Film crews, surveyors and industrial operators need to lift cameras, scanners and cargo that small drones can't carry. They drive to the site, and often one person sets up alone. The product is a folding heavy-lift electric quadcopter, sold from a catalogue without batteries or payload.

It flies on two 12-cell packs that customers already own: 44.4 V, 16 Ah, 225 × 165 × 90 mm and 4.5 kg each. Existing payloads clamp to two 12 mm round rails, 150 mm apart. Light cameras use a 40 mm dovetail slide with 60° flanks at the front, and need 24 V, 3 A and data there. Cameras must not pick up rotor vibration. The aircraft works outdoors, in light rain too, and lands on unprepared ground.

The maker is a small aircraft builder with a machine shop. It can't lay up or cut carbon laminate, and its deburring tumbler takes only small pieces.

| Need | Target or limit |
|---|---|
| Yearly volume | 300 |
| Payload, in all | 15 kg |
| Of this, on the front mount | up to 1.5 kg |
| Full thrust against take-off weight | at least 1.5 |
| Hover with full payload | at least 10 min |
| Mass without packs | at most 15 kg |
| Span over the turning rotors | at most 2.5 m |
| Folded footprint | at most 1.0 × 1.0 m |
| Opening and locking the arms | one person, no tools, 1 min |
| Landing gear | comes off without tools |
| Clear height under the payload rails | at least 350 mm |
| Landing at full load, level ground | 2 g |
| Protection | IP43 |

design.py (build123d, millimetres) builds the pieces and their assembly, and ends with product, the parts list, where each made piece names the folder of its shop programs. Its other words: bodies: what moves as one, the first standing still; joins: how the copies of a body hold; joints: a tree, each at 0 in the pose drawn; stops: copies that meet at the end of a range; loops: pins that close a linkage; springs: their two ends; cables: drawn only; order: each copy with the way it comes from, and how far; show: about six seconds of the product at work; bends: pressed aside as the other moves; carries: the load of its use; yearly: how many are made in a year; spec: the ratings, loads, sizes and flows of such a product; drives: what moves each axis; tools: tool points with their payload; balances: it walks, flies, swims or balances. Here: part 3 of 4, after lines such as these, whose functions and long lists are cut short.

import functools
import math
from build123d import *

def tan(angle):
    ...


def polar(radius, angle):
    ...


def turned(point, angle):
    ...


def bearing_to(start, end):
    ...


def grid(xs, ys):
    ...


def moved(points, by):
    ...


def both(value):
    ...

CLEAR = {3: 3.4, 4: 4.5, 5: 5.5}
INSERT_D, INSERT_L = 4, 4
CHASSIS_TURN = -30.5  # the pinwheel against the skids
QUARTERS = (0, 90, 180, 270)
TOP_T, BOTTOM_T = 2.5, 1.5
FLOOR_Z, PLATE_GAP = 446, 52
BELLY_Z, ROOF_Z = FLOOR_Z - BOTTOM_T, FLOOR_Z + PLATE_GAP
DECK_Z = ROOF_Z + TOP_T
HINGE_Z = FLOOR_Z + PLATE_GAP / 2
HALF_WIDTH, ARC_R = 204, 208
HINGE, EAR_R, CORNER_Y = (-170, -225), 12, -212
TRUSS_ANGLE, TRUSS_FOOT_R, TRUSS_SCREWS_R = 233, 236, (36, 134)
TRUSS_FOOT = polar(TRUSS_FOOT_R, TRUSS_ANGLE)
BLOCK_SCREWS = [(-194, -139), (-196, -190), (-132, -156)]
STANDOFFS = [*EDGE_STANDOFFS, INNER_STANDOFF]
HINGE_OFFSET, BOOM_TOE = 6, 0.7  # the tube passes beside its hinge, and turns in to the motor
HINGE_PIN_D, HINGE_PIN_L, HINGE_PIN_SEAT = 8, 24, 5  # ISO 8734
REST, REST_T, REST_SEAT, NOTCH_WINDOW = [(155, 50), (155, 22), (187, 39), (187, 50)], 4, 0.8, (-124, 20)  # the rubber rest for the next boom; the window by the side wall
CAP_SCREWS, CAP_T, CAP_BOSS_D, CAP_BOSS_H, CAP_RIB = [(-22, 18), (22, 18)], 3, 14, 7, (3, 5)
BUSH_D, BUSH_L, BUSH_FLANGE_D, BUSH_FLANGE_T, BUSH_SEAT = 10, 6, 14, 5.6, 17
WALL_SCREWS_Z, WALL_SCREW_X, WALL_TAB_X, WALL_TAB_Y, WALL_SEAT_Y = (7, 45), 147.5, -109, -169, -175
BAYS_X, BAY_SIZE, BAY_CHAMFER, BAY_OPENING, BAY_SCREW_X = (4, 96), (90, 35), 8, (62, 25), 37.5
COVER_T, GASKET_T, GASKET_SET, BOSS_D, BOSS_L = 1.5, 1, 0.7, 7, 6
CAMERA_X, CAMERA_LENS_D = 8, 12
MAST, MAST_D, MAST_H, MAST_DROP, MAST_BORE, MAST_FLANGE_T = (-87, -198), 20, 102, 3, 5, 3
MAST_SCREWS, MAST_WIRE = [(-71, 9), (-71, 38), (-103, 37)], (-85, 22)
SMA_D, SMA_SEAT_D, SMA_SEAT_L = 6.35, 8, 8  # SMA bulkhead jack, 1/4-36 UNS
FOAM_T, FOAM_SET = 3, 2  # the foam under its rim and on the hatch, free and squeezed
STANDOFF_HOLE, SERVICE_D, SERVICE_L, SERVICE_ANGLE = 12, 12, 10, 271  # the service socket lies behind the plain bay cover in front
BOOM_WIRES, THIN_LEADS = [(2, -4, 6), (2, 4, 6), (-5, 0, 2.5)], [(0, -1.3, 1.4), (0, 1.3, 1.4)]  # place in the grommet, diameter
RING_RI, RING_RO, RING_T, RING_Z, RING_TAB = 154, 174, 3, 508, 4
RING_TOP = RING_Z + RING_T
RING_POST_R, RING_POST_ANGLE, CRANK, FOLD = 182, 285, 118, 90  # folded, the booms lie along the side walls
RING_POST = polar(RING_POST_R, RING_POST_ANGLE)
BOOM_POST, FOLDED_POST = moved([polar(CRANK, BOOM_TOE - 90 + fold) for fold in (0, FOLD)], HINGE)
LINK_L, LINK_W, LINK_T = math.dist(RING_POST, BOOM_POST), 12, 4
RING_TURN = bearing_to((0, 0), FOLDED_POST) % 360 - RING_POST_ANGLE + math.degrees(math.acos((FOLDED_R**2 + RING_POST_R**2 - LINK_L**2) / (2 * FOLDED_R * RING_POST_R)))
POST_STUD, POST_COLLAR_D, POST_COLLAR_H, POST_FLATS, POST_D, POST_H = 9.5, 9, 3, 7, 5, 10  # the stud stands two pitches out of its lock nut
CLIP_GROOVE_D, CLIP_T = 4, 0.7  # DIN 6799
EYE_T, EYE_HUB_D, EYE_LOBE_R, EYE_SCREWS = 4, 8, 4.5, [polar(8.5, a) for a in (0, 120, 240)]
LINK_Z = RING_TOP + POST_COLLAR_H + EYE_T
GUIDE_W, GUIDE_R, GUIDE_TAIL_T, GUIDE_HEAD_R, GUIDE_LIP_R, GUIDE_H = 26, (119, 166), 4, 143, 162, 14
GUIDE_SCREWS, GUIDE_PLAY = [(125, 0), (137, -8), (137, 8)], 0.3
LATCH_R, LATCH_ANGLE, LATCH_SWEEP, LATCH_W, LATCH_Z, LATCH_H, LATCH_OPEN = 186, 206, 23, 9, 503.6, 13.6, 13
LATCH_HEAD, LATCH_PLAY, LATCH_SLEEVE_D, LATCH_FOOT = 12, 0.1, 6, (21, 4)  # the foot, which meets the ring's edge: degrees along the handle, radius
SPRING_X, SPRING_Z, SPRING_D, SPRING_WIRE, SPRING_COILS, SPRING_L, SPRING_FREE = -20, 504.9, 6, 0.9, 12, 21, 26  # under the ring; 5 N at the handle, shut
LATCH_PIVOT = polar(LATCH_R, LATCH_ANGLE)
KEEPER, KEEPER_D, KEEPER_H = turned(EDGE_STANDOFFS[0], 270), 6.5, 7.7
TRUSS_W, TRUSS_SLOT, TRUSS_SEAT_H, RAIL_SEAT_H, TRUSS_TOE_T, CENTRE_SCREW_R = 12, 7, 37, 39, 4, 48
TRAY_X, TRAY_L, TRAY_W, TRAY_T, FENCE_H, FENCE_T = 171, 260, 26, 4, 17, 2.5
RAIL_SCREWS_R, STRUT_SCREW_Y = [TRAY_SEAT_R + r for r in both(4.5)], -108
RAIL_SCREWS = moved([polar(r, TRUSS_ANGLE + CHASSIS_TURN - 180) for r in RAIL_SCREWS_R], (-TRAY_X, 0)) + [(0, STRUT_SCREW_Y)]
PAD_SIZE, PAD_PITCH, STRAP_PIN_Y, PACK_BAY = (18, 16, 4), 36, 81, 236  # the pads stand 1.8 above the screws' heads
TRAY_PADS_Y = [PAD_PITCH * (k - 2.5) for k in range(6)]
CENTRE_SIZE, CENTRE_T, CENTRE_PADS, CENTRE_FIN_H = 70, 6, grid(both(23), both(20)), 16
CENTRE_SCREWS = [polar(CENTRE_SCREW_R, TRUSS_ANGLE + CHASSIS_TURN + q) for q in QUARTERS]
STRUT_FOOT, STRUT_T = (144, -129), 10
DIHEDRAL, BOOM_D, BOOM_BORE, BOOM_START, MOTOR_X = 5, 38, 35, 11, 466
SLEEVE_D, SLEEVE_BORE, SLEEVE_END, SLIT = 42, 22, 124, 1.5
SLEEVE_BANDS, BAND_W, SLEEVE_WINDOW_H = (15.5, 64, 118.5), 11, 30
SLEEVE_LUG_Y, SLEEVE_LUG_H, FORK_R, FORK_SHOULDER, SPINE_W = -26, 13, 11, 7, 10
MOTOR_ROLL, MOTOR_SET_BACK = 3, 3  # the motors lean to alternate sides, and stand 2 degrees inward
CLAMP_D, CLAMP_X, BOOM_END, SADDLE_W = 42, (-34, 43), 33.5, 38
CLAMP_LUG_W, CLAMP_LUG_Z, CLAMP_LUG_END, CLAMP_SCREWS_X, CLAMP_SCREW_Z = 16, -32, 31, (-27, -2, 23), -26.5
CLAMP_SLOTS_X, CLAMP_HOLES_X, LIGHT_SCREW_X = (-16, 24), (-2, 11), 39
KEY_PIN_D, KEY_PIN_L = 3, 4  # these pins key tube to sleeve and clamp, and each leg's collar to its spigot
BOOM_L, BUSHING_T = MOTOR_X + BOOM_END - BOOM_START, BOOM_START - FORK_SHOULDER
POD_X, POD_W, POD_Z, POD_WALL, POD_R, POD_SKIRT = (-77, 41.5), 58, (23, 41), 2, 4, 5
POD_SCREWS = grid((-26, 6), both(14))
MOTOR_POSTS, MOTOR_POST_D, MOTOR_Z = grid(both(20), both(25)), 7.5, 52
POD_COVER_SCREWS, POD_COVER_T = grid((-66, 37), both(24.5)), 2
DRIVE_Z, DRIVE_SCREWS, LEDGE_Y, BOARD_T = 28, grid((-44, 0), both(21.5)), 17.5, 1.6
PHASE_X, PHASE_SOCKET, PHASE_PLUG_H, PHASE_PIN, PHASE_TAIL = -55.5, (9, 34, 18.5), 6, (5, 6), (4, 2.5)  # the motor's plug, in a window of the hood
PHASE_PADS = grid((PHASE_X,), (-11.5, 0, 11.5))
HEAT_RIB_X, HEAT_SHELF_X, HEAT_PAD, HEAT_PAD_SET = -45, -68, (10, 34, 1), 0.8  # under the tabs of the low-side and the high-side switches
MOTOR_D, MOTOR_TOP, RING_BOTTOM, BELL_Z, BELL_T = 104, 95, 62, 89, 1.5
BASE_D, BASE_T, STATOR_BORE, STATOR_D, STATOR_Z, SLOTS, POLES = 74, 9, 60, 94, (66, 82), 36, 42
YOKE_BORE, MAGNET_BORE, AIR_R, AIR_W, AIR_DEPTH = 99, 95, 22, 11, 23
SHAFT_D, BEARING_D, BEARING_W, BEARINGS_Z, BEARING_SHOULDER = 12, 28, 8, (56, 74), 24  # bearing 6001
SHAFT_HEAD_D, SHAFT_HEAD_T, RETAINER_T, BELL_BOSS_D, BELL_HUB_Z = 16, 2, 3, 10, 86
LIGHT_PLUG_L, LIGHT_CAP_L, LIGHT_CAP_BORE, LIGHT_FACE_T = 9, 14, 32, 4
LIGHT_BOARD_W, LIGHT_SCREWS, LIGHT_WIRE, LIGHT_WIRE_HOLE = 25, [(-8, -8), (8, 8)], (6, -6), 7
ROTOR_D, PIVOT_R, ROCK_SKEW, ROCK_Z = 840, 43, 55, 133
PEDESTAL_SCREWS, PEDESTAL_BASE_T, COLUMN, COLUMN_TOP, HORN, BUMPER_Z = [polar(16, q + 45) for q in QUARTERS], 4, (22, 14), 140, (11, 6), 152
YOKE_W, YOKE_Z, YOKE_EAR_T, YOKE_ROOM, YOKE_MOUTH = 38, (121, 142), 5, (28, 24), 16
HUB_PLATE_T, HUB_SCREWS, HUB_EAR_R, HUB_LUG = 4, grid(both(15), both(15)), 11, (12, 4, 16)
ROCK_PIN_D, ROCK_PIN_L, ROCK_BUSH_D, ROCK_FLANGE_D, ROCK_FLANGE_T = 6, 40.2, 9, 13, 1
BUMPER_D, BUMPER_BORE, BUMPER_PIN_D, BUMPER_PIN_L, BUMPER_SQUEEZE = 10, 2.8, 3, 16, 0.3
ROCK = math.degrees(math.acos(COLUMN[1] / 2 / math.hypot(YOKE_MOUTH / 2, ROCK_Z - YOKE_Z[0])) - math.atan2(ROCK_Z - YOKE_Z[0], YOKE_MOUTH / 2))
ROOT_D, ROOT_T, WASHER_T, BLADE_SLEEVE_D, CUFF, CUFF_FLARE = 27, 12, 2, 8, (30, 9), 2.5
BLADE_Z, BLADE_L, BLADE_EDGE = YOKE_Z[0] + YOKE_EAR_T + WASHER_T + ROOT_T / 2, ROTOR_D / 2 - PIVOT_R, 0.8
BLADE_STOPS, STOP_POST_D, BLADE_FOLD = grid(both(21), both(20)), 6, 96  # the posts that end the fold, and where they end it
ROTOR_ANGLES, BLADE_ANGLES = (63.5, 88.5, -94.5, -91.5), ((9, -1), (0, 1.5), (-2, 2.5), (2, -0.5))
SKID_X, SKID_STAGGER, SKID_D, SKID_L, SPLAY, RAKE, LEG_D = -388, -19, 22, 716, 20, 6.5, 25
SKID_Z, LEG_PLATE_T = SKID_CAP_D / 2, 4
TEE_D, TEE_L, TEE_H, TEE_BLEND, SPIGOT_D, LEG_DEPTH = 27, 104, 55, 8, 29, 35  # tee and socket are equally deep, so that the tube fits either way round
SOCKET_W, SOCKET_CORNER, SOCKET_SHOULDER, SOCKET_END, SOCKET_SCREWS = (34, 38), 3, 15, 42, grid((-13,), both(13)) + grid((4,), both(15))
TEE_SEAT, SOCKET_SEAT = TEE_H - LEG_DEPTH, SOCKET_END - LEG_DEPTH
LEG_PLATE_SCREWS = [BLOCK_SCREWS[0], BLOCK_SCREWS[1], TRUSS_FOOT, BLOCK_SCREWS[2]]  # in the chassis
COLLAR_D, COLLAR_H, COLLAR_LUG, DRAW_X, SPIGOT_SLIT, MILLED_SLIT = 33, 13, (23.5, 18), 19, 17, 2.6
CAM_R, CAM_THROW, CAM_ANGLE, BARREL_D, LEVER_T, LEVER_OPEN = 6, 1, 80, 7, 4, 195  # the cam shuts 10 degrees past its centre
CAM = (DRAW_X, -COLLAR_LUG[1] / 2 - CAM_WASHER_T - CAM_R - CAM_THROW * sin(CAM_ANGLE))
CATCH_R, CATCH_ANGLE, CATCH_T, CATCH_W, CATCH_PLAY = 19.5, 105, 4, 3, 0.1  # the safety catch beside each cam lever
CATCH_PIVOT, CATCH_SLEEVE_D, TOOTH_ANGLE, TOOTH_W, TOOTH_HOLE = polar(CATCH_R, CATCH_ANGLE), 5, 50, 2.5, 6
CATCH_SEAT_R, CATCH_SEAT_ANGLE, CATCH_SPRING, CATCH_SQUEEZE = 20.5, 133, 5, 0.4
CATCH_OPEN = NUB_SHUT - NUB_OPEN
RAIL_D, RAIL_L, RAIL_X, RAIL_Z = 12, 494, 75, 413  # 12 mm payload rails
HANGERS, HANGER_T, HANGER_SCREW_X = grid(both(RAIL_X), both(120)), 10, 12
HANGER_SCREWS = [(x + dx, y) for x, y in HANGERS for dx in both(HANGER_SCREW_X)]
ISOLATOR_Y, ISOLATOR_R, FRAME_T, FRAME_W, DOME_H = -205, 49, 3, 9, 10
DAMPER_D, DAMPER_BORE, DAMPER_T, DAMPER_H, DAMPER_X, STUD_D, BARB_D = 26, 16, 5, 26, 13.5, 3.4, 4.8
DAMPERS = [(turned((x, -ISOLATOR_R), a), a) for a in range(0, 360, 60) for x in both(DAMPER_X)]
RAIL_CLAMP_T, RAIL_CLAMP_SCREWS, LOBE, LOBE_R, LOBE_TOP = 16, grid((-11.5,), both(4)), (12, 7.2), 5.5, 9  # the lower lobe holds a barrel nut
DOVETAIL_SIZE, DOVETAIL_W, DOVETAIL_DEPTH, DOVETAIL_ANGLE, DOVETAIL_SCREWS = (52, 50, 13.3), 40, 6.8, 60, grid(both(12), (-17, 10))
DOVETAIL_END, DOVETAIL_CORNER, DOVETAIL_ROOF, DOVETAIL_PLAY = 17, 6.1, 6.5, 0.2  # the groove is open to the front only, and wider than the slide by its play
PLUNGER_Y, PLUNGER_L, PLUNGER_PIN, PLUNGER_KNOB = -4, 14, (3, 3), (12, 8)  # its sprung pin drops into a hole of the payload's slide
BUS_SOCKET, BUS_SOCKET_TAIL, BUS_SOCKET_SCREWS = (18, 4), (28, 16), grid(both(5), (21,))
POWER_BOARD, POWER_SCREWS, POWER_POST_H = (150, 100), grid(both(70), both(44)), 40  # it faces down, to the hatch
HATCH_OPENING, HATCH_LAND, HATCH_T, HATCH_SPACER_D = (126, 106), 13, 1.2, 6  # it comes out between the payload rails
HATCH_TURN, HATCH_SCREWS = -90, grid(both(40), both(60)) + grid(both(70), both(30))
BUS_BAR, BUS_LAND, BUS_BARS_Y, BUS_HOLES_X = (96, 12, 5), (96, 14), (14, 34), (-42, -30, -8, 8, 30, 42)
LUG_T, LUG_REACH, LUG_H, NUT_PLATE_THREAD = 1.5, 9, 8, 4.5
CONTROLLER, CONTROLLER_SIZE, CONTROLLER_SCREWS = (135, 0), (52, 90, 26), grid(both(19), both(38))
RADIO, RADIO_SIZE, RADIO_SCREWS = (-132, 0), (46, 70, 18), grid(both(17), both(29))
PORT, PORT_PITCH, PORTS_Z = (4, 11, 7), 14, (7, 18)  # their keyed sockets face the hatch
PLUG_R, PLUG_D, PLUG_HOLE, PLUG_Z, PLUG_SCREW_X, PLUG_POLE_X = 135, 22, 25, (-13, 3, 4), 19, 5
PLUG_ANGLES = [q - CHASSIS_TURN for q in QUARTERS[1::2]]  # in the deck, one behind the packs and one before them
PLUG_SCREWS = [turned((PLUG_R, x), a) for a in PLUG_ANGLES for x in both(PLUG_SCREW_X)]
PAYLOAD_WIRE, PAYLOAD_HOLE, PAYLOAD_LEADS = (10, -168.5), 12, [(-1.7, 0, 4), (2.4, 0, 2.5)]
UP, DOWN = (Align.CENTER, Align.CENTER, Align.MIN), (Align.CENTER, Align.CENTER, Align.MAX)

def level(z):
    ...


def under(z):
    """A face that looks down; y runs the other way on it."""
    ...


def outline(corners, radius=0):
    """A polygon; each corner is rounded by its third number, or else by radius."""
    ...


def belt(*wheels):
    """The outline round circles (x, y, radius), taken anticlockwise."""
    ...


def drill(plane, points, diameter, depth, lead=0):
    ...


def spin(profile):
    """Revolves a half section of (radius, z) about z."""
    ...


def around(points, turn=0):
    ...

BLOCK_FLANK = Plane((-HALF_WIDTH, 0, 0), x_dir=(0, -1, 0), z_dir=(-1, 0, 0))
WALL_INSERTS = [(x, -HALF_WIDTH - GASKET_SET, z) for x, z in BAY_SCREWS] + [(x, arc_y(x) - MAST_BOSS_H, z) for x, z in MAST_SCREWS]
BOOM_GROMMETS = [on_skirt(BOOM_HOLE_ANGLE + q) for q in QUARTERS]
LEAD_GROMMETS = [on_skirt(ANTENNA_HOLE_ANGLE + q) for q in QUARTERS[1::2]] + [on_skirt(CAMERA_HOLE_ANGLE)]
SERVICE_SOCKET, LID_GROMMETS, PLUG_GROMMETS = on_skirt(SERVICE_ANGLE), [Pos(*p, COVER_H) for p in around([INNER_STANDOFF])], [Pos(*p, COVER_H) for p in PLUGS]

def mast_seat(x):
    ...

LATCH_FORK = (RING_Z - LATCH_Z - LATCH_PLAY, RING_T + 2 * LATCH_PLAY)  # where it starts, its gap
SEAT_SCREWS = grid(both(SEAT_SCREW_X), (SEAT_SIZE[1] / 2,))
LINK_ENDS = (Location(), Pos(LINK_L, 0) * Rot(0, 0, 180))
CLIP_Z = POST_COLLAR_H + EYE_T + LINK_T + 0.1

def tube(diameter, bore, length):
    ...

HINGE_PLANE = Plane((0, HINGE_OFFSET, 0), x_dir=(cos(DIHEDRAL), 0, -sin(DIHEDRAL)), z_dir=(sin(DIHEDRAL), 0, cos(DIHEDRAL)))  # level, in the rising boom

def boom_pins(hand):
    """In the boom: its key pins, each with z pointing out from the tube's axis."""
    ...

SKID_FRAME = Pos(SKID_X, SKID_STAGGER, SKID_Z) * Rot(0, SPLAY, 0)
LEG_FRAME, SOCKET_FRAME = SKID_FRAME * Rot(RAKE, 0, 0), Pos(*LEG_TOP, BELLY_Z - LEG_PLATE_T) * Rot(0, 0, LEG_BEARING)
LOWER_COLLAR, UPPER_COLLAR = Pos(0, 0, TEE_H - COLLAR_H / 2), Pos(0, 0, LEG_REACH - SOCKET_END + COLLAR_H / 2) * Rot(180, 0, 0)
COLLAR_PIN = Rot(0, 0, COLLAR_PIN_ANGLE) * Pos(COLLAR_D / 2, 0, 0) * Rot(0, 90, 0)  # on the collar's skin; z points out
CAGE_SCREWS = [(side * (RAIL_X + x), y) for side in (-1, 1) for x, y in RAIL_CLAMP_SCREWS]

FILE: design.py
LOCK_SCREW, PLUNGER = [Pos(side * DOVETAIL_SIZE[0] / 2, PLUNGER_Y, -DOVETAIL_ROOF - 2.6) * Rot(0, 90 * side, 0) for side in (1, -1)]


def make_dovetail():
    """A payload slides in from the front, meets the socket and the groove's end, and is caught by the plunger; the side screw takes up its play."""
    width, length, height = DOVETAIL_SIZE
    with BuildPart() as dovetail:
        with BuildSketch():
            RectangleRounded(width, length, 2)
        extrude(amount=-height)
        with BuildSketch(under(-DOVETAIL_ROOF)), Locations((0, length - DOVETAIL_END)):
            RectangleRounded(DOVETAIL_W + DOVETAIL_PLAY, 2 * length, DOVETAIL_CORNER + DOVETAIL_DEPTH / tan(DOVETAIL_ANGLE))
        extrude(amount=DOVETAIL_DEPTH, taper=90 - DOVETAIL_ANGLE, mode=Mode.SUBTRACT)
        with Locations((0, length / 2, -DOVETAIL_ROOF)):
            Box(BUS_SOCKET[0] + 0.2, length, DOVETAIL_DEPTH, align=DOWN, mode=Mode.SUBTRACT)
        drill(level(0), DOVETAIL_SCREWS + BUS_SOCKET_SCREWS, 3, DOVETAIL_ROOF)
        for side, size in ((LOCK_SCREW, 4), (PLUNGER, 5)):
            drill(Plane(side), [(0, 0)], size, 10)
    return dovetail.part


# ---- Electronics
def make_power_board():
    with BuildPart() as board:
        with BuildSketch():
            RectangleRounded(*POWER_BOARD, 4)
        extrude(amount=BOARD_T)
        drill(level(BOARD_T), POWER_SCREWS, 3.2, BOARD_T)
    return board.part


def make_bus_bar():
    with BuildPart() as bar:
        Box(*BUS_BAR, align=UP)
        drill(level(BUS_BAR[2]), grid(BUS_HOLES_X, (0,)), 4, BUS_BAR[2])
    return bar.part


# ---- Bought parts
def screw(kind, size, length):
    head_d, head_h = {"Button": (1.9 * size, 0.55 * size), "Cap": (1.5 * size + 1, size), "Countersunk": (2.24 * size, 0)}[kind]
    head = {"Button": [(size / 2, 0), (head_d / 2, 0), (head_d / 2, 0.08 * size), (0.8 * size, 0.3 * size), (0.4 * size, head_h)],
            "Cap": [(size / 2, 0), (head_d / 2, 0), (head_d / 2, head_h)], "Countersunk": [(size / 2, (size - head_d) / 2), (head_d / 2, 0)]}[kind]
    with BuildPart() as part:
        spin([(0, -length), (size / 2, -length), *head, (0, head_h)])
        with BuildSketch(level(head_h)):
            RegularPolygon(0.31 * size, 6, major_radius=False)
        extrude(amount=-0.4 * size, mode=Mode.SUBTRACT)
    return part.part


def lock_nut(size):
    flats, body, height = {3: (5.5, 2.4, 4), 4: (7, 3.2, 5), 5: (8, 4.7, 6.2)}[size]
    with BuildPart() as nut:
        with BuildSketch():
            RegularPolygon(flats / 2, 6, major_radius=False)
        extrude(amount=body)
        Cylinder(0.45 * flats, height, align=UP)
        drill(level(height), [(0, 0)], size, height)
    return nut.part


def dowel(diameter, length):
    with BuildPart() as pin:
        Cylinder(diameter / 2, length, align=UP)
        chamfer(pin.edges().filter_by(GeomType.CIRCLE), diameter / 10)
    return pin.part


def make_insert():
    with BuildPart() as insert:
        Cylinder(INSERT_D / 2, INSERT_L, align=DOWN)
        drill(level(0), [(0, 0)], 3, INSERT_L)
    return insert.part


def make_e_clip():
    with BuildPart() as clip:
        add(tube(9, CLIP_GROOVE_D, CLIP_T))
        Box(9, 3.3, CLIP_T, align=(Align.MIN, Align.CENTER, Align.MIN), mode=Mode.SUBTRACT)
    return clip.part


def make_stator():
    (bottom, top), yoke = STATOR_Z, STATOR_BORE / 2 + 3
    with BuildPart() as stator:
        with BuildSketch(level(bottom)):
            Circle(yoke)
            with PolarLocations(yoke - 1, SLOTS):
                Rectangle(STATOR_D / 2 - yoke + 0.9, 4.6, align=(Align.MIN, Align.CENTER))
            Circle(STATOR_BORE / 2, mode=Mode.SUBTRACT)
        extrude(amount=top - bottom)
        with Locations(level((bottom + top) / 2)), PolarLocations(yoke + 6.5, SLOTS):  # the coils
            Box(10, 5.7, top - bottom + 6)
    return stator.part


def make_magnet_ring():
    with BuildPart() as ring:
        spin([(YOKE_BORE / 2, RING_BOTTOM), (MOTOR_D / 2 - 0.5, RING_BOTTOM), (MOTOR_D / 2, RING_BOTTOM + 0.5), (MOTOR_D / 2, BELL_Z - 1), (MOTOR_D / 2 - 1, BELL_Z), (YOKE_BORE / 2, BELL_Z)])
        with Locations(level(sum(STATOR_Z) / 2)), PolarLocations(MAGNET_BORE / 2, POLES):
            Box((YOKE_BORE - MAGNET_BORE) / 2 + 0.2, 6, STATOR_Z[1] - STATOR_Z[0] + 2, align=(Align.MIN, Align.CENTER, Align.CENTER))
    return ring.part


def make_wire_bushing():
    with BuildPart() as bushing:
        spin([(2.5, -1), (4.5, -1), (4.5, 0), (LIGHT_WIRE_HOLE / 2 - 0.05, 0), (LIGHT_WIRE_HOLE / 2 - 0.05, LIGHT_FACE_T - 1), (2.5, LIGHT_FACE_T - 1)])
    return bushing.part


def grommet(hole, wall, leads):
    """Its flange lies on z = 0; its lip snaps behind the wall."""
    radius, back = hole / 2, -wall - 0.4
    with BuildPart() as part:
        spin([(0, 1.5), (radius + 2, 1.5), (radius + 2, 0), (radius + 0.2, 0), (radius + 0.2, back), (radius + 0.8, back), (radius - 0.5, back - 2), (0, back - 2)])
        for x, y, diameter in leads:
            drill(level(1.5), [(x, y)], diameter, wall + 4)
    return part.part


def make_root_bushing():
    """It keeps the wires off the sleeve's edges and the rain out of the boom."""
    with BuildPart() as bushing:
        spin([(0, 1.5), (SLEEVE_BORE / 2 + 2, 1.5), (SLEEVE_BORE / 2 + 2, 0), (SLEEVE_BORE / 2, 0), (SLEEVE_BORE / 2, 1 - BUSHING_T), (0, 1 - BUSHING_T)])
        for x, y, diameter in BOOM_WIRES:
            drill(level(1.5), [(x, y)], diameter, BUSHING_T + 1)
    return bushing.part


def make_rail_plug():
    with BuildPart() as plug:
        spin([(0, -8), (RAIL_D / 2 - 2.5, -8), (RAIL_D / 2 - 2.05, -7), (RAIL_D / 2 - 2.05, 0), (RAIL_D / 2 - 0.2, 0), (RAIL_D / 2 - 0.2, 1.5, 0.5), (0, 1.5)])
    return plug.part


def make_heat_pad():
    return Box(*HEAT_PAD, align=UP)


def phase_shell(height):
    """Of plug and socket; two cut corners key them."""
    x, y = [size / 2 for size in PHASE_SOCKET[:2]]
    with BuildPart() as shell:
        extrude(outline([(-x, -y), (x, -y), (x, y - 2), (x - 2, y), (2 - x, y), (-x, y - 2)], 1), height)
    return shell.part


def make_phase_socket():
    with BuildPart() as socket:
        add(phase_shell(PHASE_SOCKET[2]))
        with Locations(*moved(PHASE_PADS, (-PHASE_X, 0))):
            Cylinder(PHASE_TAIL[0] / 2, PHASE_TAIL[1], align=DOWN)
        drill(level(PHASE_SOCKET[2]), moved(PHASE_PADS, (-PHASE_X, 0)), PHASE_PIN[0], PHASE_PIN[1] + 1, 0.3)
    return socket.part


def make_phase_plug():
    with BuildPart() as plug:
        add(phase_shell(PHASE_PLUG_H))
        with Locations(*moved(PHASE_PADS, (-PHASE_X, 0))):
            Cylinder(PHASE_PIN[0] / 2, PHASE_PIN[1], align=DOWN)
    return plug.part


def make_nut_plate():
    with BuildPart() as nut:
        spin([(0, 0), (5, 0), (5, 1), (2.5, 1), (2.5, NUT_PLATE_THREAD + 1), (0, NUT_PLATE_THREAD + 1)])
        drill(under(0), [(0, 0)], 3, NUT_PLATE_THREAD)
    return nut.part


def make_ring_lug():
    with BuildPart() as lug:
        extrude(belt((0, 0, 4.5), (LUG_REACH, 0, 4.5)), LUG_T)
        with Locations((LUG_REACH, 0)):
            Cylinder(4, LUG_H, align=UP)
        drill(level(LUG_T), [(0, 0)], 4.3, LUG_T)
    return lug.part


def make_sma_jack():
    with BuildPart() as jack:
        Cylinder(SMA_SEAT_D / 2, SMA_SEAT_L, align=DOWN)
        Cylinder(SMA_D / 2, 7, align=UP)
    return jack.part


def antenna(profile):
    with BuildPart() as part:
        spin(profile)
        drill(under(0), [(0, 0)], SMA_D, 9)
    return part.part


def make_gnss_antenna():
    return antenna([(0, 0), (13.5, 0, 1), (13.5, 12), (13, 13), (11.8, 59, 3), (0, 59)])


def make_radio_antenna():
    return antenna([(0, 0), (7.5, 0), (10, 4), (9.5, 36, 3), (0, 36)])


def make_pilot_camera():
    with BuildPart() as camera:
        Box(19, 19, 14, align=DOWN)
        Cylinder(CAMERA_LENS_D / 2, 6.5, align=UP)
        fillet(camera.edges().group_by(Axis.Z)[-1], 1.5)
    return camera.part


def make_lens_ring():
    return tube(18, CAMERA_LENS_D, 3)


def module(size, screws, ports, side):
    """A finned electronics case with threads underneath, and its sockets on one side."""
    depth, width, height = PORT
    with BuildPart() as case:
        with BuildSketch():
            RectangleRounded(*size[:2], 4)
        extrude(amount=size[2])
        with Locations((0, 0, size[2])), GridLocations(6, 1, int(size[0] / 6) - 3, 1):
            Box(3, size[1], 6, mode=Mode.SUBTRACT)
        with BuildSketch(Plane.YZ.offset(side * size[0] / 2)), Locations(*ports):
            Trapezoid(width, height, 80)
            Trapezoid(width - 2, height - 2, 80, mode=Mode.SUBTRACT)
        extrude(amount=side * depth)
        drill(under(0), screws, 3, 7)
    return case.part


def make_battery_plug():
    bottom, flange, top = PLUG_Z
    with BuildPart() as plug:
        with Locations((0, 0, bottom)):
            Cylinder(PLUG_D / 2, top - bottom, align=UP)
        with BuildSketch():
            Circle(PLUG_D / 2 + 1.5)
            SlotCenterToCenter(2 * PLUG_SCREW_X, 8)
        extrude(amount=flange)
        drill(level(top), grid(both(PLUG_POLE_X), (0,)), 7, 12)
        drill(level(top), [(0, 7.5)], 3, 8)  # its key
        drill(level(flange), grid(both(PLUG_SCREW_X), (0,)), CLEAR[3], flange)
    return plug.part


def make_payload_socket():
    """Its contacts face the front, along the slide."""
    (width, height), (tail_w, tail_l), back = BUS_SOCKET, BUS_SOCKET_TAIL, DOVETAIL_SIZE[1] / 2 + 0.2
    with BuildPart() as socket:
        with BuildSketch(level(-DOVETAIL_ROOF)):
            with Locations((0, back)):
                Rectangle(width, back - DOVETAIL_END + 4, align=(Align.CENTER, Align.MAX))
                Rectangle(tail_w, tail_l, align=(Align.CENTER, Align.MIN))
        extrude(amount=-height)
        with Locations((0, DOVETAIL_END - 4, -DOVETAIL_ROOF - height / 2)):
            Box(width - 3, 8, height - 2, mode=Mode.SUBTRACT)
        drill(level(-DOVETAIL_ROOF), BUS_SOCKET_SCREWS, CLEAR[3], height)
    return socket.part


PLUNGER_THREAD = 6


def make_plunger_body():
    with BuildPart() as body:
        spin([(0, -PLUNGER_THREAD), (2.1, -PLUNGER_THREAD), (2.5, 0.4 - PLUNGER_THREAD), (2.5, 0), (3.4, 0), (3.4, PLUNGER_L - PLUNGER_THREAD), (0, PLUNGER_L - PLUNGER_THREAD)])
        drill(level(PLUNGER_L), [(0, 0)], PLUNGER_PIN[0] + 0.1, 2 * PLUNGER_L)
    return body.part


def make_plunger_pin():
    (pin_d, stroke), (knob_d, knob_h), top = PLUNGER_PIN, PLUNGER_KNOB, PLUNGER_L - PLUNGER_THREAD
    tip = -PLUNGER_THREAD - stroke  # pulled, it is flush with its body and clear of the groove
    with BuildPart() as pin:
        spin([(0, tip), (pin_d / 2, tip, 0.5), (pin_d / 2, top), (knob_d / 3, top), (knob_d / 2, top + knob_h, 1.5), (0, top + knob_h)])
    return pin.part


def make_service_socket():
    with BuildPart() as socket:
        spin([(0, -SERVICE_L), (SERVICE_D / 2, -SERVICE_L), (SERVICE_D / 2, 0), (SERVICE_D / 2 + 2, 0), (SERVICE_D / 2 + 2, 3), (0, 3)])
        with BuildSketch(level(3)):
            SlotOverall(8.4, 2.6, rotation=90)  # USB-C
        extrude(amount=-6.5, mode=Mode.SUBTRACT)
    return socket.part


def make_board_post():
    with BuildPart() as post:
        with BuildSketch():
            RegularPolygon(2.75, 6, major_radius=False)
        extrude(amount=POWER_POST_H)
        for face in (level(POWER_POST_H), under(0)):
            drill(face, [(0, 0)], 3, 8)
    return post.part


# ---- Where each copy sits, and the order in which it gets there
CHASSIS, FLIP = Rot(0, 0, CHASSIS_TURN), Rot(180, 0, 0)
places, bodies, joins, joints, stops, loops, bends, springs, drives, cables, order = {}, {"frame": []}, [], [], [], [], [], [], [], [], []
stowed = {}  # rotors turned across the booms, blades laid back, latches open


def point(frame, local=(0, 0, 0)):
    return list((frame * Pos(*local)).position)


def heading(frame, local=(0, 0, 1)):
    return [round(v, 9) for v in (Vector(point(frame, local)) - frame.position).normalized()]


def at(frame, points):
    return [frame * Pos(*p) for p in points]


def seat(name, frame, body="frame"):
    places.setdefault(name, []).append(frame)
    bodies.setdefault(body, []).append(f"{name}-{len(places[name])}")
    return bodies[body][-1]


def put(steps, name, frames, way=(0, 0, 1), travel=40, body="frame", join=None, path=None):
    """Seats copies of a piece and lists their step; way and path are in the piece's own axes. join: (copy, how)."""
    copies = []
    for frame in frames if isinstance(frames, list) else [frames]:
        copies.append(seat(name, frame, body))
        move = {"path": [list(Vector(point(frame, p)) - frame.position) for p in path]} if path else {"from": heading(frame, way), "travel": travel}
        if len(copies) > 1 and all(steps[-1].get(key) == value for key, value in move.items()):
            steps[-1]["put"].append(copies[-1])
        else:
            steps.append({"put": [copies[-1]], **move})
        if join:
            joins.append([copies[-1], *join])
    return copies if isinstance(frames, list) else copies[0]


def fasten(steps, size, frames, body="frame", kind="Button"):
    return put(steps, f"{kind} screw {size}", frames, travel=int(size.split("x")[1]) + 2, body=body)


def bring(steps, name, aside, way, travel):
    steps += [{"group": name, "steps": aside}, {"put": ["@" + name], "from": way, "travel": travel}]


def hinge(name, on, frame, axis=(0, 0, 1), **more):
    joints.append({"name": name, "type": "hinge", "on": on, "moves": name, "at": point(frame), "axis": heading(frame, axis), **more})


def stop(joint, angle, *between):
    stops.append({"joint": joint, "at": angle, "between": list(between)})


def fit_floor():
    """Bottom plate, corner blocks, electronics, weather cover and side walls."""
    belly, floor = CHASSIS * Pos(0, 0, BELLY_Z), CHASSIS * Pos(0, 0, FLOOR_Z)
    plate = put(order, "Bottom plate", belly)
    put(order, "Nut plate", at(HATCH * Pos(0, 0, FOAM_SET + BOTTOM_T), HATCH_SCREWS), travel=10, join=(plate, "glue"))
    put(order, "Payload grommet", Pos(*PAYLOAD_WIRE, BELLY_Z) * FLIP, travel=10, join=(plate, "snap"))
    for q in QUARTERS:
        block = put(order, "Hinge block", floor * Rot(0, 0, q), travel=60)
        put(order, "Boom rest", floor * Rot(0, 0, q) * BLOCK_FLANK.offset(-REST_SEAT).location, travel=10, join=(block, "glue"))
    put(order, "Standoff", at(floor, around(STANDOFFS)), travel=60)
    under_legs = [turned(p, q) for q in QUARTERS[::2] for p in LEG_PLATE_SCREWS]
    plain = [p for p in around([*BLOCK_SCREWS, *STANDOFFS, TRUSS_FOOT]) if all(math.dist(p, leg) > 1 for leg in under_legs)]
    fasten(order, "M4x10", [p * FLIP for p in at(belly, plain)])
    for side in (0, 1):
        fit_leg_socket(side)
    put(order, "Rail hanger", [Pos(x, y, RAIL_Z) for x, y in HANGERS], (0, 0, -1))
    fasten(order, "M4x8", at(Pos(0, 0, FLOOR_Z), HANGER_SCREWS))
    for name, where, screws in (("Flight controller", CONTROLLER, CONTROLLER_SCREWS), ("Radio", RADIO, RADIO_SCREWS)):
        put(order, name, floor * Pos(*where), travel=60)
        fasten(order, "M3x6", [p * FLIP for p in at(belly, moved(screws, where))])  # bedded in heat paste
    put(order, "Board post", at(HATCH * Pos(0, 0, FOAM_SET + BOTTOM_T), POWER_SCREWS), travel=60)
    fasten(order, "M3x6", [p * FLIP for p in at(HATCH * Pos(0, 0, FOAM_SET), POWER_SCREWS)])
    aside = []
    board = put(aside, "Power board", POWER)
    put(aside, "Bus bar", at(POWER * Pos(0, 0, BOARD_T), grid((0,), BUS_BARS_Y)), travel=20, join=(board, "solder"))
    bring(order, "power board", aside, [0, 0, 1], 30)
    fasten(order, "M3x6", [p * FLIP for p in at(POWER, POWER_SCREWS)])
    put(order, "Cover gasket", floor, travel=60, join=(plate, "glue"))
    aside = []
    dome = put(aside, "Weather cover", floor)
    put(aside, "Boom grommet", [floor * place for place in BOOM_GROMMETS], travel=8, join=(dome, "snap"))
    put(aside, "Lead grommet", [floor * place for place in LEAD_GROMMETS], travel=8, join=(dome, "snap"))
    put(aside, "Standoff grommet", [floor * place for place in LID_GROMMETS], travel=8, join=(dome, "snap"))
    put(aside, "Plug grommet", [floor * place for place in PLUG_GROMMETS], travel=8, join=(dome, "snap"))
    put(aside, "Service socket", floor * SERVICE_SOCKET, travel=15, join=(dome, "glue"))
    bring(order, "weather cover", aside, [0, 0, 1], 70)
    for k, q in enumerate(QUARTERS):
        quarter, aside = floor * Rot(0, 0, q), []
        face = lambda x, y, z: quarter * Pos(x, y, z) * Rot(90, 0, 0)
        wall = put(aside, "Side wall", quarter)
        put(aside, "Insert", [face(*p) for p in WALL_INSERTS], travel=10, join=(wall, "press"))
        bring(order, f"side wall {k + 1}", aside, heading(quarter, (0, -1, 0)), 60)
        fasten(order, "M3x8", [face(WALL_SCREW_X, -HALF_WIDTH, z) for z in WALL_SCREWS_Z])
        fasten(order, "M3x12", [face(WALL_TAB_X, WALL_SEAT_Y, z) for z in WALL_SCREWS_Z])
        for bay in BAYS_X:
            gasket = face(bay, -HALF_WIDTH, PLATE_GAP / 2)
            cover = gasket * Pos(0, 0, GASKET_SET)
            put(order, "Bay gasket", gasket, travel=10, join=(wall, "glue"))
            if (k, bay) == (0, BAYS_X[1]):
                aside = []
                put(aside, "Camera cover", cover)
                put(aside, "Pilot camera", cover * Pos(CAMERA_X, 0, 0), (0, 0, -1), 12)
                put(aside, "Lens ring", cover * Pos(CAMERA_X, 0, COVER_T), travel=10)
                bring(order, "pilot camera", aside, heading(cover), 25)
            else:
                put(order, "Bay cover", cover, travel=10)
            fasten(order, "M3x6", at(cover * Pos(0, 0, COVER_T), grid(both(BAY_SCREW_X), (0,))))


def lug_frame(x, pole):
    return POWER * Pos(x, BUS_BARS_Y[pole], BOARD_T + BUS_BAR[2]) * Rot(0, 0, 180 * pole - 90)


def fit_hatch():
    """Lugs and plugs are all reached through its opening; it carries nothing itself."""
    aside, lugs = [], [lug_frame(x, pole) for x, pole in grid(BUS_HOLES_X, (0, 1))]
    put(order, "Ring lug", lugs, travel=50)
    fasten(order, "M4x6", [lug * Pos(0, 0, LUG_T) for lug in lugs])
    hatch = put(aside, "Hatch", HATCH * Pos(0, 0, -HATCH_T))
    put(aside, "Hatch gasket", HATCH, travel=10, join=(hatch, "glue"))
    put(aside, "Hatch spacer", at(HATCH, HATCH_SCREWS), travel=10, join=(hatch, "glue"))
    bring(order, "hatch", aside, [0, 0, -1], 70)
    fasten(order, "M3x8", [p * FLIP for p in at(HATCH * Pos(0, 0, -HATCH_T), HATCH_SCREWS)])


def fit_link_post(steps, frame, body):
    return put(steps, "Link post", frame, travel=12, body=body)


def fit_deck():
    """Top plate with fold ring, latches and trusses."""
    roof, deck, ring_frame = (CHASSIS * Pos(0, 0, z) for z in (ROOF_Z, DECK_Z, RING_Z))
    aside, ring_steps = [], []
    put(aside, "Top plate", roof)
    ring = put(ring_steps, "Fold ring", ring_frame, body="fold ring")
    for post in at(ring_frame, around([RING_POST])):
        fit_link_post(ring_steps, post * Pos(0, 0, RING_T), "fold ring")
        put(ring_steps, "Lock nut M4", post * FLIP, travel=10, body="fold ring")
    for k in (0, 1):
        name, frame = f"latch {k + 1}", CHASSIS * Rot(0, 0, 180 * k) * Pos(*LATCH_PIVOT, LATCH_Z) * Rot(0, 0, LATCH_ANGLE + 90)
        coil, block = frame * Pos(SPRING_X, 0, SPRING_Z - LATCH_Z) * Rot(-90, 0, 0), frame * Pos(SPRING_X, SPRING_L, RING_Z - LATCH_Z)
        put(ring_steps, "Latch sleeve", frame * Pos(0, 0, LATCH_FORK[0]), travel=10, body=name)
        latch = put(ring_steps, "Latch", frame, (0.3, -1, 0), 40, name)
        fasten(ring_steps, "M4x12", frame * Pos(0, 0, LATCH_HEAD), name)
        spring = put(ring_steps, "Latch spring", coil, travel=45, body="fold ring")
        put(ring_steps, "Spring seat", block, (0, 1, 0), 25, "fold ring")
        fasten(ring_steps, "M3x8", at(block * Pos(0, 0, RING_T), SEAT_SCREWS), "fold ring")
        springs.append({"copy": spring, "from": [name, point(coil)], "to": ["fold ring", point(coil, (0, 0, SPRING_L))]})
        hinge(name, "fold ring", frame, (0, 0, -1), range=[0, LATCH_OPEN])
        stop(name, 0, latch, ring)
        stop(name, LATCH_OPEN, latch, f"Lock nut M4-{4 - 2 * k}")
        stowed[name] = LATCH_OPEN
    for k, q in enumerate(QUARTERS):
        guide = put(aside, "Ring guide", deck * Rot(0, 0, q), path=[(-25, 0, 0), (0, 0, 30)])
        fasten(aside, "M3x12", at(deck * Rot(0, 0, q) * Pos(0, 0, GUIDE_TAIL_T), GUIDE_SCREWS))
        put(aside, "Lock nut M3", [p * FLIP for p in at(roof * Rot(0, 0, q), GUIDE_SCREWS)], travel=10)
        if k == 0:
            aside += [{"group": "fold ring", "steps": ring_steps}, {"put": ["@fold ring"], "path": [[14 * v for v in heading(deck, (1, 0, 0))], [0, 0, 30]]}]
    put(aside, "Battery plug", PLUG_FRAMES, travel=20)
    fasten(aside, "M3x10", at(deck * Pos(0, 0, PLUG_Z[1]), PLUG_SCREWS))
    put(aside, "Lock nut M3", [p * FLIP for p in at(roof, PLUG_SCREWS)], travel=10)
    hinge("fold ring", "frame", ring_frame, range=[0, RING_TURN], after=stowed)
    stop("fold ring", 0, ring, guide)
    stop("fold ring", RING_TURN, ring, guide)
    put(aside, "Tray truss", [deck * Rot(0, 0, TRUSS_ANGLE + q) for q in QUARTERS])
    toes, heels = (around([polar(r, TRUSS_ANGLE)]) for r in TRUSS_SCREWS_R)
    fasten(aside, "M4x10", [p * FLIP for p in at(roof, heels)])
    fasten(aside, "M4x12", at(deck * Pos(0, 0, TRUSS_TOE_T), toes))
    put(aside, "Lock nut M4", [p * FLIP for p in at(roof, toes)], travel=10)
    for q in QUARTERS[::2]:
        foot = Rot(0, 0, q) * Pos(*STRUT_FOOT, DECK_Z)
        put(aside, "Tray strut", foot * Rot(0, 0, bearing_to(STRUT_FOOT, (TRAY_X, STRUT_SCREW_Y))))
        fasten(aside, "M4x10", foot * Pos(0, 0, -TOP_T) * FLIP)
    bring(order, "deck", aside, [0, 0, 1], 40)
    keepers = around([KEEPER])[::2]
    put(order, "Keeper", at(deck, keepers), travel=20)
    fasten(order, "M4x20", at(deck * Pos(0, 0, KEEPER_H), keepers))
    fasten(order, "M4x12", at(deck, [p for p in around([*BLOCK_SCREWS, *STANDOFFS]) if all(math.dist(p, keeper) > 1 for keeper in keepers)]))
    fasten(order, "M4x16", at(deck * Pos(0, 0, 3), around([TRUSS_FOOT])))


def boom_frames(k):
    """Of boom k: its quarter of the chassis, the boom at its hinge, its clamp, its motor."""
    quarter = CHASSIS * Rot(0, 0, QUARTERS[k])
    boom = quarter * Pos(*HINGE, HINGE_Z) * Rot(0, 0, BOOM_TOE - 90) * Pos(0, -HINGE_OFFSET, 0) * Rot(0, -DIHEDRAL, 0)
    clamp = boom * Pos(MOTOR_X, 0, 0) * Rot(MOTOR_ROLL * (-1) ** k, 0, 0)
    return quarter, boom, clamp, clamp * Rot(0, MOTOR_SET_BACK, 0)


def light_frame(clamp):
    return clamp * Pos(CLAMP_X[1], 0, 0) * Rot(0, 90, 0) * Rot(0, 0, 90)


def fit_motor(steps, k, motor):
    boom, rotor, aside, bell_steps = f"boom {k + 1}", f"rotor {k + 1}", [], []
    base = put(aside, "Motor base", motor, body=boom)
    stator = put(aside, "Stator", motor, body=boom, join=(base, "glue"))
    shaft = f"Motor shaft-{k + 1}"
    for z, way in zip(BEARINGS_Z, (-1, 1)):
        outer, inner = seat("Bearing outer", motor * Pos(0, 0, z), boom), seat("Bearing inner", motor * Pos(0, 0, z), rotor)
        aside.append({"put": [outer, inner], "from": heading(motor, (0, 0, way)), "travel": 20})
        joins.extend([[outer, base, "glue"], [inner, shaft, "press"]])
        if way < 0:
            put(aside, "Bearing spacer", motor * Pos(0, 0, z + BEARING_W), travel=20, body=rotor)
    bell = put(bell_steps, "Motor bell", motor * Rot(0, 0, ROTOR_ANGLES[k] + (-1) ** k * ROCK_SKEW), body=rotor)
    put(bell_steps, "Motor shaft", motor, travel=45, body=rotor, join=(bell, "press"))
    ring = put(bell_steps, "Magnet ring", motor, (0, 0, -1), 40, rotor, (bell, "glue"))
    bring(aside, f"bell {k + 1}", bell_steps, heading(motor), 45)
    retainer = motor * Pos(0, 0, BEARINGS_Z[0] - RETAINER_T)
    put(aside, "Shaft retainer", retainer, (0, 0, -1), 10, rotor)
    fasten(aside, "M5x12", retainer * FLIP, rotor)
    bring(steps, f"motor {k + 1}", aside, heading(motor), 30)
    fasten(steps, "M4x35", [p * FLIP for p in at(motor * Pos(0, 0, POD_Z[0]), MOTOR_POSTS)], boom, "Cap")
    hinge(rotor, boom, motor * Pos(0, 0, STATOR_Z[0]), (0, 0, (-1) ** k))
    drives.append({"joint": rotor, "by": [stator, ring], "rated": 8.3, "peak": 10.8, "speed": 30600})  # 115 rpm/V at 100 A, 130 A and 44.4 V

def fit_boom(k):
    (quarter, boom, clamp, motor), body, aside = boom_frames(k), f"boom {k + 1}", []
    pivot = boom * HINGE_PLANE.location
    sleeve = put(aside, "Root sleeve", boom, body=body)
    put(aside, "Hinge bush", [pivot * turn * Pos(0, 0, BUSH_SEAT) for turn in (Location(), FLIP)], travel=12, body=body, join=(sleeve, "press"))
    fit_link_post(aside, pivot * Pos(CRANK, 0, RING_TOP - HINGE_Z), body)
    put(aside, "Root bushing", boom * Pos(BOOM_START, 0, 0) * Rot(0, 90, 0), travel=SLEEVE_END, body=body, join=(sleeve, "glue"))
    pipe = put(aside, ("Boom tube", "Boom tube CW")[k % 2], boom, (1, 0, 0), SLEEVE_END, body, (sleeve, "clamp"))
    pins = [boom * place * Pos(0, 0, CLAMP_D / 2 - KEY_PIN_L) for place in boom_pins((-1) ** k)]
    put(aside, "Key pin", pins[0], travel=8, body=body, join=(sleeve, "press"))
    fasten(aside, "M3x12", at(boom * Pos(0, 0, SLEEVE_LUG_H / 2), grid(SLEEVE_BANDS, (SLEEVE_LUG_Y,))), body)
    mount = put(aside, "Motor clamp", clamp, (1, 0, 0), 80, body, (pipe, "clamp"))
    put(aside, "Key pin", pins[1:], travel=8, body=body, join=(mount, "press"))
    light, face = light_frame(clamp), light_frame(clamp) * Pos(0, 0, LIGHT_CAP_L)
    cap_steps = []
    cap = put(cap_steps, "Light cap", light, body=body)
    put(cap_steps, "Wire bushing", light * Pos(*LIGHT_WIRE, LIGHT_CAP_L - LIGHT_FACE_T), (0, 0, -1), 20, body, (cap, "glue"))
    bring(aside, cap.lower(), cap_steps, heading(light), 15)
    fasten(aside, "M3x6", [light * Rot(0, 0, q) * Pos(CLAMP_D / 2, 0, LIGHT_SCREW_X - CLAMP_X[1]) * Rot(0, 90, 0) for q in QUARTERS[::2]], body)
    fasten(aside, "M4x16", [clamp * Pos(x, CLAMP_LUG_W / 2, CLAMP_SCREW_Z) * Rot(-90, 0, 0) for x in CLAMP_SCREWS_X], body, "Cap")
    put(aside, "Light board", face, travel=10, body=body)
    fasten(aside, "M3x6", at(face * Pos(0, 0, BOARD_T), LIGHT_SCREWS), body)
    put(aside, "Light lens", face, travel=12, body=body, join=(cap, "glue"))
    pod = put(aside, "Pod", motor, body=body)
    fasten(aside, "M4x8", at(motor * Pos(0, 0, POD_Z[0] + POD_WALL), POD_SCREWS), body)
    put(aside, "Heat pad", at(motor * Pos(0, 0, DRIVE_Z - HEAT_PAD_SET), grid((HEAT_RIB_X, HEAT_SHELF_X), (0,))), body=body, join=(pod, "glue"))
    board_steps, phases = [], motor * Pos(PHASE_X, 0, DRIVE_Z + BOARD_T)
    board = put(board_steps, "Drive board", motor * Pos(0, 0, DRIVE_Z), body=body)
    socket = put(board_steps, "Phase socket", phases, travel=10, body=body, join=(board, "solder"))
    bring(aside, board.lower(), board_steps, heading(motor), 40)
    fasten(aside, "M3x6", at(motor * Pos(0, 0, DRIVE_Z + BOARD_T), DRIVE_SCREWS), body)
    put(aside, "Pod cover", motor * Pos(0, 0, POD_Z[1]), body=body)
    fasten(aside, "M3x8", at(motor * Pos(0, 0, POD_Z[1] + POD_COVER_T), POD_COVER_SCREWS), body)
    fit_motor(aside, k, motor)
    put(aside, "Phase plug", phases * Pos(0, 0, PHASE_SOCKET[2]), body=body, join=(socket, "press"), path=[(0, 0, 7.5), (-1.5, 0, 0), (0, 0, 20)])
    bring(order, body, aside, heading(quarter, (0, -1, 0)), 50)
    for z, turn in ((DECK_Z, Location()), (BELLY_Z, Rot(0, 180, 0))):
        frame, cap_steps = quarter * Pos(*HINGE, z) * turn, []
        cap = put(cap_steps, "Hinge cap", frame)
        put(cap_steps, "Hinge pin", frame * Pos(0, 0, HINGE_PIN_SEAT - HINGE_PIN_L), (0, 0, -1), 10, join=(cap, "press"))  # with retaining compound
        bring(order, cap.lower(), cap_steps, heading(frame), HINGE_PIN_L)
        fasten(order, "M4x12", at(frame * Pos(0, 0, CAP_T), CAP_SCREWS))
    hinge(body, "frame", pivot, range=[0, FOLD], after=stowed)


def fit_link(k):
    body, aside = f"link {k + 1}", []
    frame = CHASSIS * Rot(0, 0, QUARTERS[k]) * Pos(*BOOM_POST, LINK_Z) * Rot(0, 0, bearing_to(BOOM_POST, RING_POST))
    put(aside, "Link", frame, body=body)
    for end in LINK_ENDS:
        eye_steps = []
        eye = put(eye_steps, "Link eye", frame * end, body=body)
        put(eye_steps, "Insert", at(frame * end, EYE_SCREWS), travel=10, body=body, join=(eye, "press"))
        bring(aside, eye.lower(), eye_steps, [0, 0, -1], 10)
        fasten(aside, "M3x8", at(frame * end * Pos(0, 0, LINK_T), EYE_SCREWS), body)
    order.extend([{"group": body, "steps": aside}, {"put": ["@" + body], "path": [[0, 0, POST_H + 0.3], [40 * v for v in heading(frame, (0, -1, 0))], [0, 0, 40]]}])
    for end, carrier in zip(LINK_ENDS, (f"boom {k + 1}", "fold ring")):
        put(order, "E clip", frame * end * Pos(0, 0, RING_TOP + CLIP_Z + 0.05 - LINK_Z), (-1, 0, 0), 1, carrier)
    hinge(body, f"boom {k + 1}", frame)
    loops.append({"between": [body, "fold ring"], "at": point(frame * LINK_ENDS[1]), "axis": [0, 0, 1]})


def fit_tray():
    frame = Pos(0, 0, DECK_Z + TRUSS_SEAT_H)
    centre = put(order, "Tray centre", frame)
    fasten(order, "M4x12", at(frame * Pos(0, 0, CENTRE_T), CENTRE_SCREWS))
    put(order, "Battery pad", at(frame * Pos(0, 0, CENTRE_T), CENTRE_PADS), join=(centre, "glue"))
    for q in QUARTERS[::2]:
        frame = Rot(0, 0, q) * Pos(TRAY_X, 0, DECK_Z + RAIL_SEAT_H)
        aside, pins = [], [frame * Pos(TRAY_W / 2, y, FENCE_H / 2 + 2) * Rot(0, 90, 0) for y in both(STRAP_PIN_Y)]
        rail = put(aside, "Tray rail", frame)
        put(aside, "Strap pin", pins, travel=10)
        fasten(aside, "M3x8", [pin * Pos(0, 0, -FENCE_T) * FLIP for pin in pins])
        put(aside, "Battery pad", at(frame * Pos(0, 0, TRAY_T), grid((-1,), TRAY_PADS_Y)), join=(rail, "glue"))
        bring(order, rail.lower(), aside, [0, 0, 1], 30)
        fasten(order, "M4x10", at(frame * Pos(0, 0, TRAY_T), RAIL_SCREWS))


def fit_mast(q):
    quarter, aside = CHASSIS * Rot(0, 0, q) * Pos(0, 0, FLOOR_Z), []
    mast = put(aside, "Mast", quarter)
    for name, end in (("GNSS antenna", quarter * Pos(*MAST, MAST_H - MAST_DROP)), ("Radio antenna", quarter * Pos(*MAST, -MAST_DROP) * FLIP)):
        put(aside, "SMA jack", end, travel=12, join=(mast, "glue"))
        put(aside, name, end, travel=12)
    bring(order, mast.lower(), aside, heading(quarter, (0, -1, 0)), 25)
    fasten(order, "M3x8", [quarter * Pos(x, mast_seat(x), z) * Rot(90, 0, 0) for x, z in MAST_SCREWS])


def fit_collar(steps, frame, spigot):
    """A collar pinned on a slit spigot, with its cam lever; it comes on along its z."""
    aside, name = [], f"leg lever {len(places.get('Cam lever', [])) + 1}"
    collar = put(aside, "Leg collar", frame, join=(spigot, "clamp"))
    washer = put(aside, "Washer M4", frame * Pos(DRAW_X, -COLLAR_LUG[1] / 2, 0) * Rot(90, 0, 0), travel=10)
    lever = put(aside, "Cam lever", frame, (0, -1, 0), 25, name)
    put(aside, "Barrel nut", frame * Pos(*CAM), travel=16)
    draw = fasten(aside, "M4x30", frame * Pos(DRAW_X, COLLAR_LUG[1] / 2, 0) * Rot(-90, 0, 0), kind="Cap")
    joins.append([draw, collar, "clamp"])
    bring(steps, collar.lower(), aside, heading(frame), 20)
    put(steps, "Key pin", frame * COLLAR_PIN * Pos(0, 0, 0.1 - KEY_PIN_L), travel=8, join=(collar, "press"))
    hinge(name, "frame", frame * Pos(*CAM), range=[0, LEVER_OPEN], holds_by=[lever, washer])
    stop(name, 0, lever, collar)
    return collar


def fit_catch(steps, collar_frame, collar):
    face, name = collar_frame * Pos(0, 0, COLLAR_H / 2), f"leg catch {len(places.get('Leg catch', [])) + 1}"
    aside, frame, pivot = [], face * Pos(0, 0, CATCH_PLAY), face * Pos(*CATCH_PIVOT)
    catch = put(aside, "Leg catch", frame, body=name)
    spring = put(aside, "Catch spring", frame * Rot(0, 0, CATCH_SEAT_ANGLE) * Pos(CATCH_SEAT_R, 0, 0), (-1, 0, 0), 5, name, (catch, "glue"))
    bring(steps, name, aside, heading(frame, (*polar(1, TOOTH_ANGLE + 15), 0)), 20)
    put(steps, "Catch sleeve", pivot, travel=8)
    put(steps, "Washer M3", pivot * Pos(0, 0, CATCH_T + 2 * CATCH_PLAY), travel=5)
    fasten(steps, "M3x10", pivot * Pos(0, 0, CATCH_T + 2 * CATCH_PLAY + 0.5))
    hinge(name, "frame", pivot, range=[0, CATCH_OPEN])
    for angle in (0, CATCH_OPEN):
        stop(name, angle, catch, collar)
    bends.append([spring, collar])


def fit_leg_socket(side):
    top, aside = Rot(0, 0, 180 * side) * SOCKET_FRAME, []
    put(aside, "Leg plate", top)
    socket = put(aside, "Leg socket", top, (0, 0, -1))
    fasten(aside, "M4x10", at(top * Pos(0, 0, LEG_PLATE_T), SOCKET_SCREWS), kind="Countersunk")
    bring(order, socket.lower(), aside, [0, 0, -1], 20)
    fasten(order, "M4x16", [CHASSIS * Rot(0, 0, 180 * side) * Pos(*p, BELLY_Z - LEG_PLATE_T) * FLIP for p in LEG_PLATE_SCREWS])


def fit_leg(side):
    skid_frame, aside, socket = Rot(0, 0, 180 * side) * SKID_FRAME, [], f"Leg socket-{side + 1}"
    leg_frame = Rot(0, 0, 180 * side) * LEG_FRAME
    lower, upper = leg_frame * LOWER_COLLAR, leg_frame * UPPER_COLLAR
    upper_collar = fit_collar(order, upper, socket)
    tee = put(aside, "Skid tee", leg_frame)
    skid = put(aside, "Skid tube", skid_frame * Rot(90, 0, 0) * Pos(0, 0, -SKID_L / 2), travel=SKID_L / 2 + TEE_L, join=(tee, "glue"))
    put(aside, "Skid cap", [skid_frame * Rot(90 * end, 0, 0) * Pos(0, 0, -SKID_L / 2) for end in (-1, 1)], (0, 0, -1), 35, join=(skid, "press"))
    lower_collar = fit_collar(aside, lower, tee)
    leg = put(aside, "Leg tube", leg_frame * Pos(0, 0, TEE_SEAT), travel=45, join=(tee, "clamp"))
    fit_catch(aside, lower, lower_collar)
    bring(order, f"leg {side + 1}", aside, heading(leg_frame, (0, 0, -1)), 45)
    fit_catch(order, upper, upper_collar)
    joins.append([leg, socket, "clamp"])


def fit_payload_mount():
    rails = put(order, "Payload rail", [Pos(x, RAIL_L / 2, RAIL_Z) * Rot(90, 0, 0) for x in both(RAIL_X)], travel=RAIL_L)
    for rail, x in zip(rails, both(RAIL_X)):
        put(order, "Rail plug", [Pos(x, y, RAIL_Z) * Rot(math.copysign(90, -y), 0, 0) for y in both(RAIL_L / 2)], travel=10, join=(rail, "glue"))
    for k, (x, y) in enumerate(HANGERS):
        joins.append([f"Rail hanger-{k + 1}", rails[x > 0], "clamp"])
        fasten(order, "M3x12", Pos(x + 6, y, RAIL_Z - 12) * Rot(0, 90, 0))
    middle, aside, floor_steps = Pos(0, ISOLATOR_Y, RAIL_Z), [], []
    top, bottom = middle * Pos(0, 0, DAMPER_H / 2), middle * Pos(0, 0, -DAMPER_H / 2 - FRAME_T)
    cage = put(aside, "Isolator cage", top)
    clamps = [middle * Rot(0, 0, q) * Pos(RAIL_X, 0, 0) for q in (180, 0)]
    for frame, rail in zip(clamps, rails):
        put(aside, "Rail clamp", frame, (0, 0, -1), join=(rail, "clamp"))
        put(aside, "Barrel nut", frame * Pos(LOBE[0], 0, -LOBE[1]) * Rot(90, 0, 0), travel=20)
        fasten(aside, "M4x20", frame * Pos(LOBE[0], 0, LOBE_TOP))
    fasten(aside, "M3x10", at(top * Pos(0, 0, FRAME_T), CAGE_SCREWS))
    dampers = put(aside, "Damper", [middle * Pos(*p) * Rot(0, 0, a) for p, a in DAMPERS], (0, 0, -1), 12, join=(cage, "snap"))
    floor = put(floor_steps, "Isolator floor", bottom)
    put(floor_steps, "Dovetail", bottom, (0, 0, -1))
    fasten(floor_steps, "M3x8", at(bottom * Pos(0, 0, FRAME_T), DOVETAIL_SCREWS))
    put(floor_steps, "Payload socket", bottom, (0, 0, -1), 15)
    fasten(floor_steps, "M3x8", [p * FLIP for p in at(bottom * Pos(0, 0, -DOVETAIL_ROOF - BUS_SOCKET[1]), BUS_SOCKET_SCREWS)])
    fasten(floor_steps, "M4x10", bottom * LOCK_SCREW, kind="Cap")  # screwed home while empty; it meets a payload's slide 2 mm before that
    plunger = [seat("Plunger body", bottom * PLUNGER), seat("Plunger pin", bottom * PLUNGER, "plunger")]
    floor_steps.append({"put": plunger, "from": heading(bottom * PLUNGER), "travel": 15})
    joints.append({"name": "plunger", "type": "slide", "on": "frame", "moves": "plunger", "at": point(bottom * PLUNGER), "axis": heading(bottom * PLUNGER), "range": [0, PLUNGER_PIN[1]], "holds_by": plunger})
    bring(aside, "isolator floor", floor_steps, [0, 0, -1], 15)
    joins.extend([damper, floor, "snap"] for damper in dampers)
    bring(order, "isolator", aside, [0, -1, 0], 80)


def fit_rotor(k):
    hand, suffix = (-1) ** k, ("CCW", "CW")[k % 2]
    rotor, rock, aside = f"rotor {k + 1}", f"rock {k + 1}", []
    span = boom_frames(k)[3] * Rot(0, 0, ROTOR_ANGLES[k])
    hub = span * Rot(0, 0, hand * ROCK_SKEW)
    pedestal = put(aside, "Hub pedestal", hub, body=rotor)
    yoke = put(aside, f"Hub yoke {suffix}", hub, travel=45, body=rock)
    ends = [hub * Pos(0, 0, ROCK_Z) * Rot(0, 90 * side, 0) for side in (1, -1)]
    put(aside, "Rocker bush", [end * Pos(0, 0, YOKE_W / 2) for end in ends], travel=12, body=rock, join=(yoke, "press"))
    put(aside, "Rocker pin", ends[0], travel=45, body=rotor, join=(pedestal, "glue"))
    put(aside, "Washer M3", [end * Pos(0, 0, ROCK_PIN_L / 2) for end in ends], travel=5, body=rotor)
    fasten(aside, "M3x6", [end * Pos(0, 0, ROCK_PIN_L / 2 + 0.5) for end in ends], rotor)
    horn = [hub * Pos(0, 0, BUMPER_Z) * Rot(90 * side, 0, 0) for side in (1, -1)]
    pin = put(aside, "Bumper pin", horn[0] * Pos(0, 0, -BUMPER_PIN_L / 2), travel=15, body=rotor, join=(pedestal, "press"))
    bumpers = put(aside, "Bumper", [side * Pos(0, 0, HORN[1] / 2) for side in horn], travel=10, body=rotor, join=(pin, "press"))
    pivots, square = [span * Rot(0, 0, q) * Pos(PIVOT_R, 0, BLADE_Z) for q in (0, 180)], math.copysign(90, ROTOR_ANGLES[k])
    stowed[rotor], folds = hand * (square - ROTOR_ANGLES[k]), []
    for pivot, angle, letter, way in zip(pivots, BLADE_ANGLES[k], "ab", (1, -1)):
        name, low = f"blade {k + 1}{letter}", pivot * Pos(0, 0, -ROOT_T / 2 - WASHER_T)
        put(aside, "Blade sleeve", pivot * Pos(0, 0, YOKE_Z[0] - BLADE_Z), body=rock)
        put(aside, "Lower blade washer", low, body=rock)
        blade = put(aside, f"Blade {suffix}", pivot * Rot(0, 0, angle), body=name)
        washer = put(aside, "Upper blade washer", pivot * Pos(0, 0, ROOT_T / 2), body=rock)
        folds.append((name, blade, [limit - angle for limit in both(BLADE_FOLD)]))
        hinge(name, rock, pivot, range=folds[-1][2], holds_by=[washer, blade])
        stowed[name] = way * square - angle
    posts = put(aside, "Stop post", at(span * Pos(0, 0, YOKE_Z[0] + YOKE_EAR_T), BLADE_STOPS), body=rock)
    plate = put(aside, f"Hub plate {suffix}", hub, body=rock)
    top = Pos(0, 0, YOKE_Z[1] + HUB_PLATE_T)
    fasten(aside, "M3x10", at(hub * top, HUB_SCREWS), rock)
    fasten(aside, "M3x25", at(span * top, BLADE_STOPS), rock)
    for (name, blade, limits), pair in zip(folds, (posts[2:], posts[1::-1])):
        for limit, post in zip(limits, pair):
            stop(name, limit, blade, post)
    heads = at(span * top, grid(both(PIVOT_R), (0,)))
    put(aside, "Washer M5", heads, travel=5, body=rock)
    fasten(aside, "M5x35", [head * Pos(0, 0, 1) for head in heads], rock)
    ears = [p * FLIP for p in at(span * Pos(0, 0, YOKE_Z[0]), grid(both(PIVOT_R), (0,)))]
    put(aside, "Washer M5", ears, travel=11, body=rock)
    put(aside, "Lock nut M5", [ear * Pos(0, 0, 1) for ear in ears], travel=10, body=rock)
    bring(order, f"rotor head {k + 1}", aside, heading(hub), 20)  # built and balanced on the bench
    for x, y in PEDESTAL_SCREWS:
        put(order, "Button screw M4x12", hub * Pos(x, y, MOTOR_TOP + PEDESTAL_BASE_T), body=rotor, path=[(0, 0, 13), (3 * x, 3 * y, 0)])
    hinge(rock, rotor, ends[0], range=[-ROCK, ROCK])
    for angle in both(ROCK):
        stop(rock, angle, yoke, pedestal)
    bends.extend([bumper, plate] for bumper in bumpers)


HATCH = Pos(0, 0, BELLY_Z - FOAM_SET) * Rot(0, 0, HATCH_TURN)
POWER = Pos(0, 0, FLOOR_Z + POWER_POST_H + BOARD_T) * Rot(0, 0, HATCH_TURN) * FLIP
PLUG_FRAMES = [CHASSIS * Rot(0, 0, a - 90) * Pos(0, PLUG_R, DECK_Z) for a in PLUG_ANGLES]
fit_floor()
fit_deck()
for index in range(4):
    fit_boom(index)
    fit_link(index)
fit_tray()
fit_mast(90)
fit_mast(270)
fit_payload_mount()
fit_hatch()
for index in range(2):
    fit_leg(index)
for index in range(4):
    fit_rotor(index)
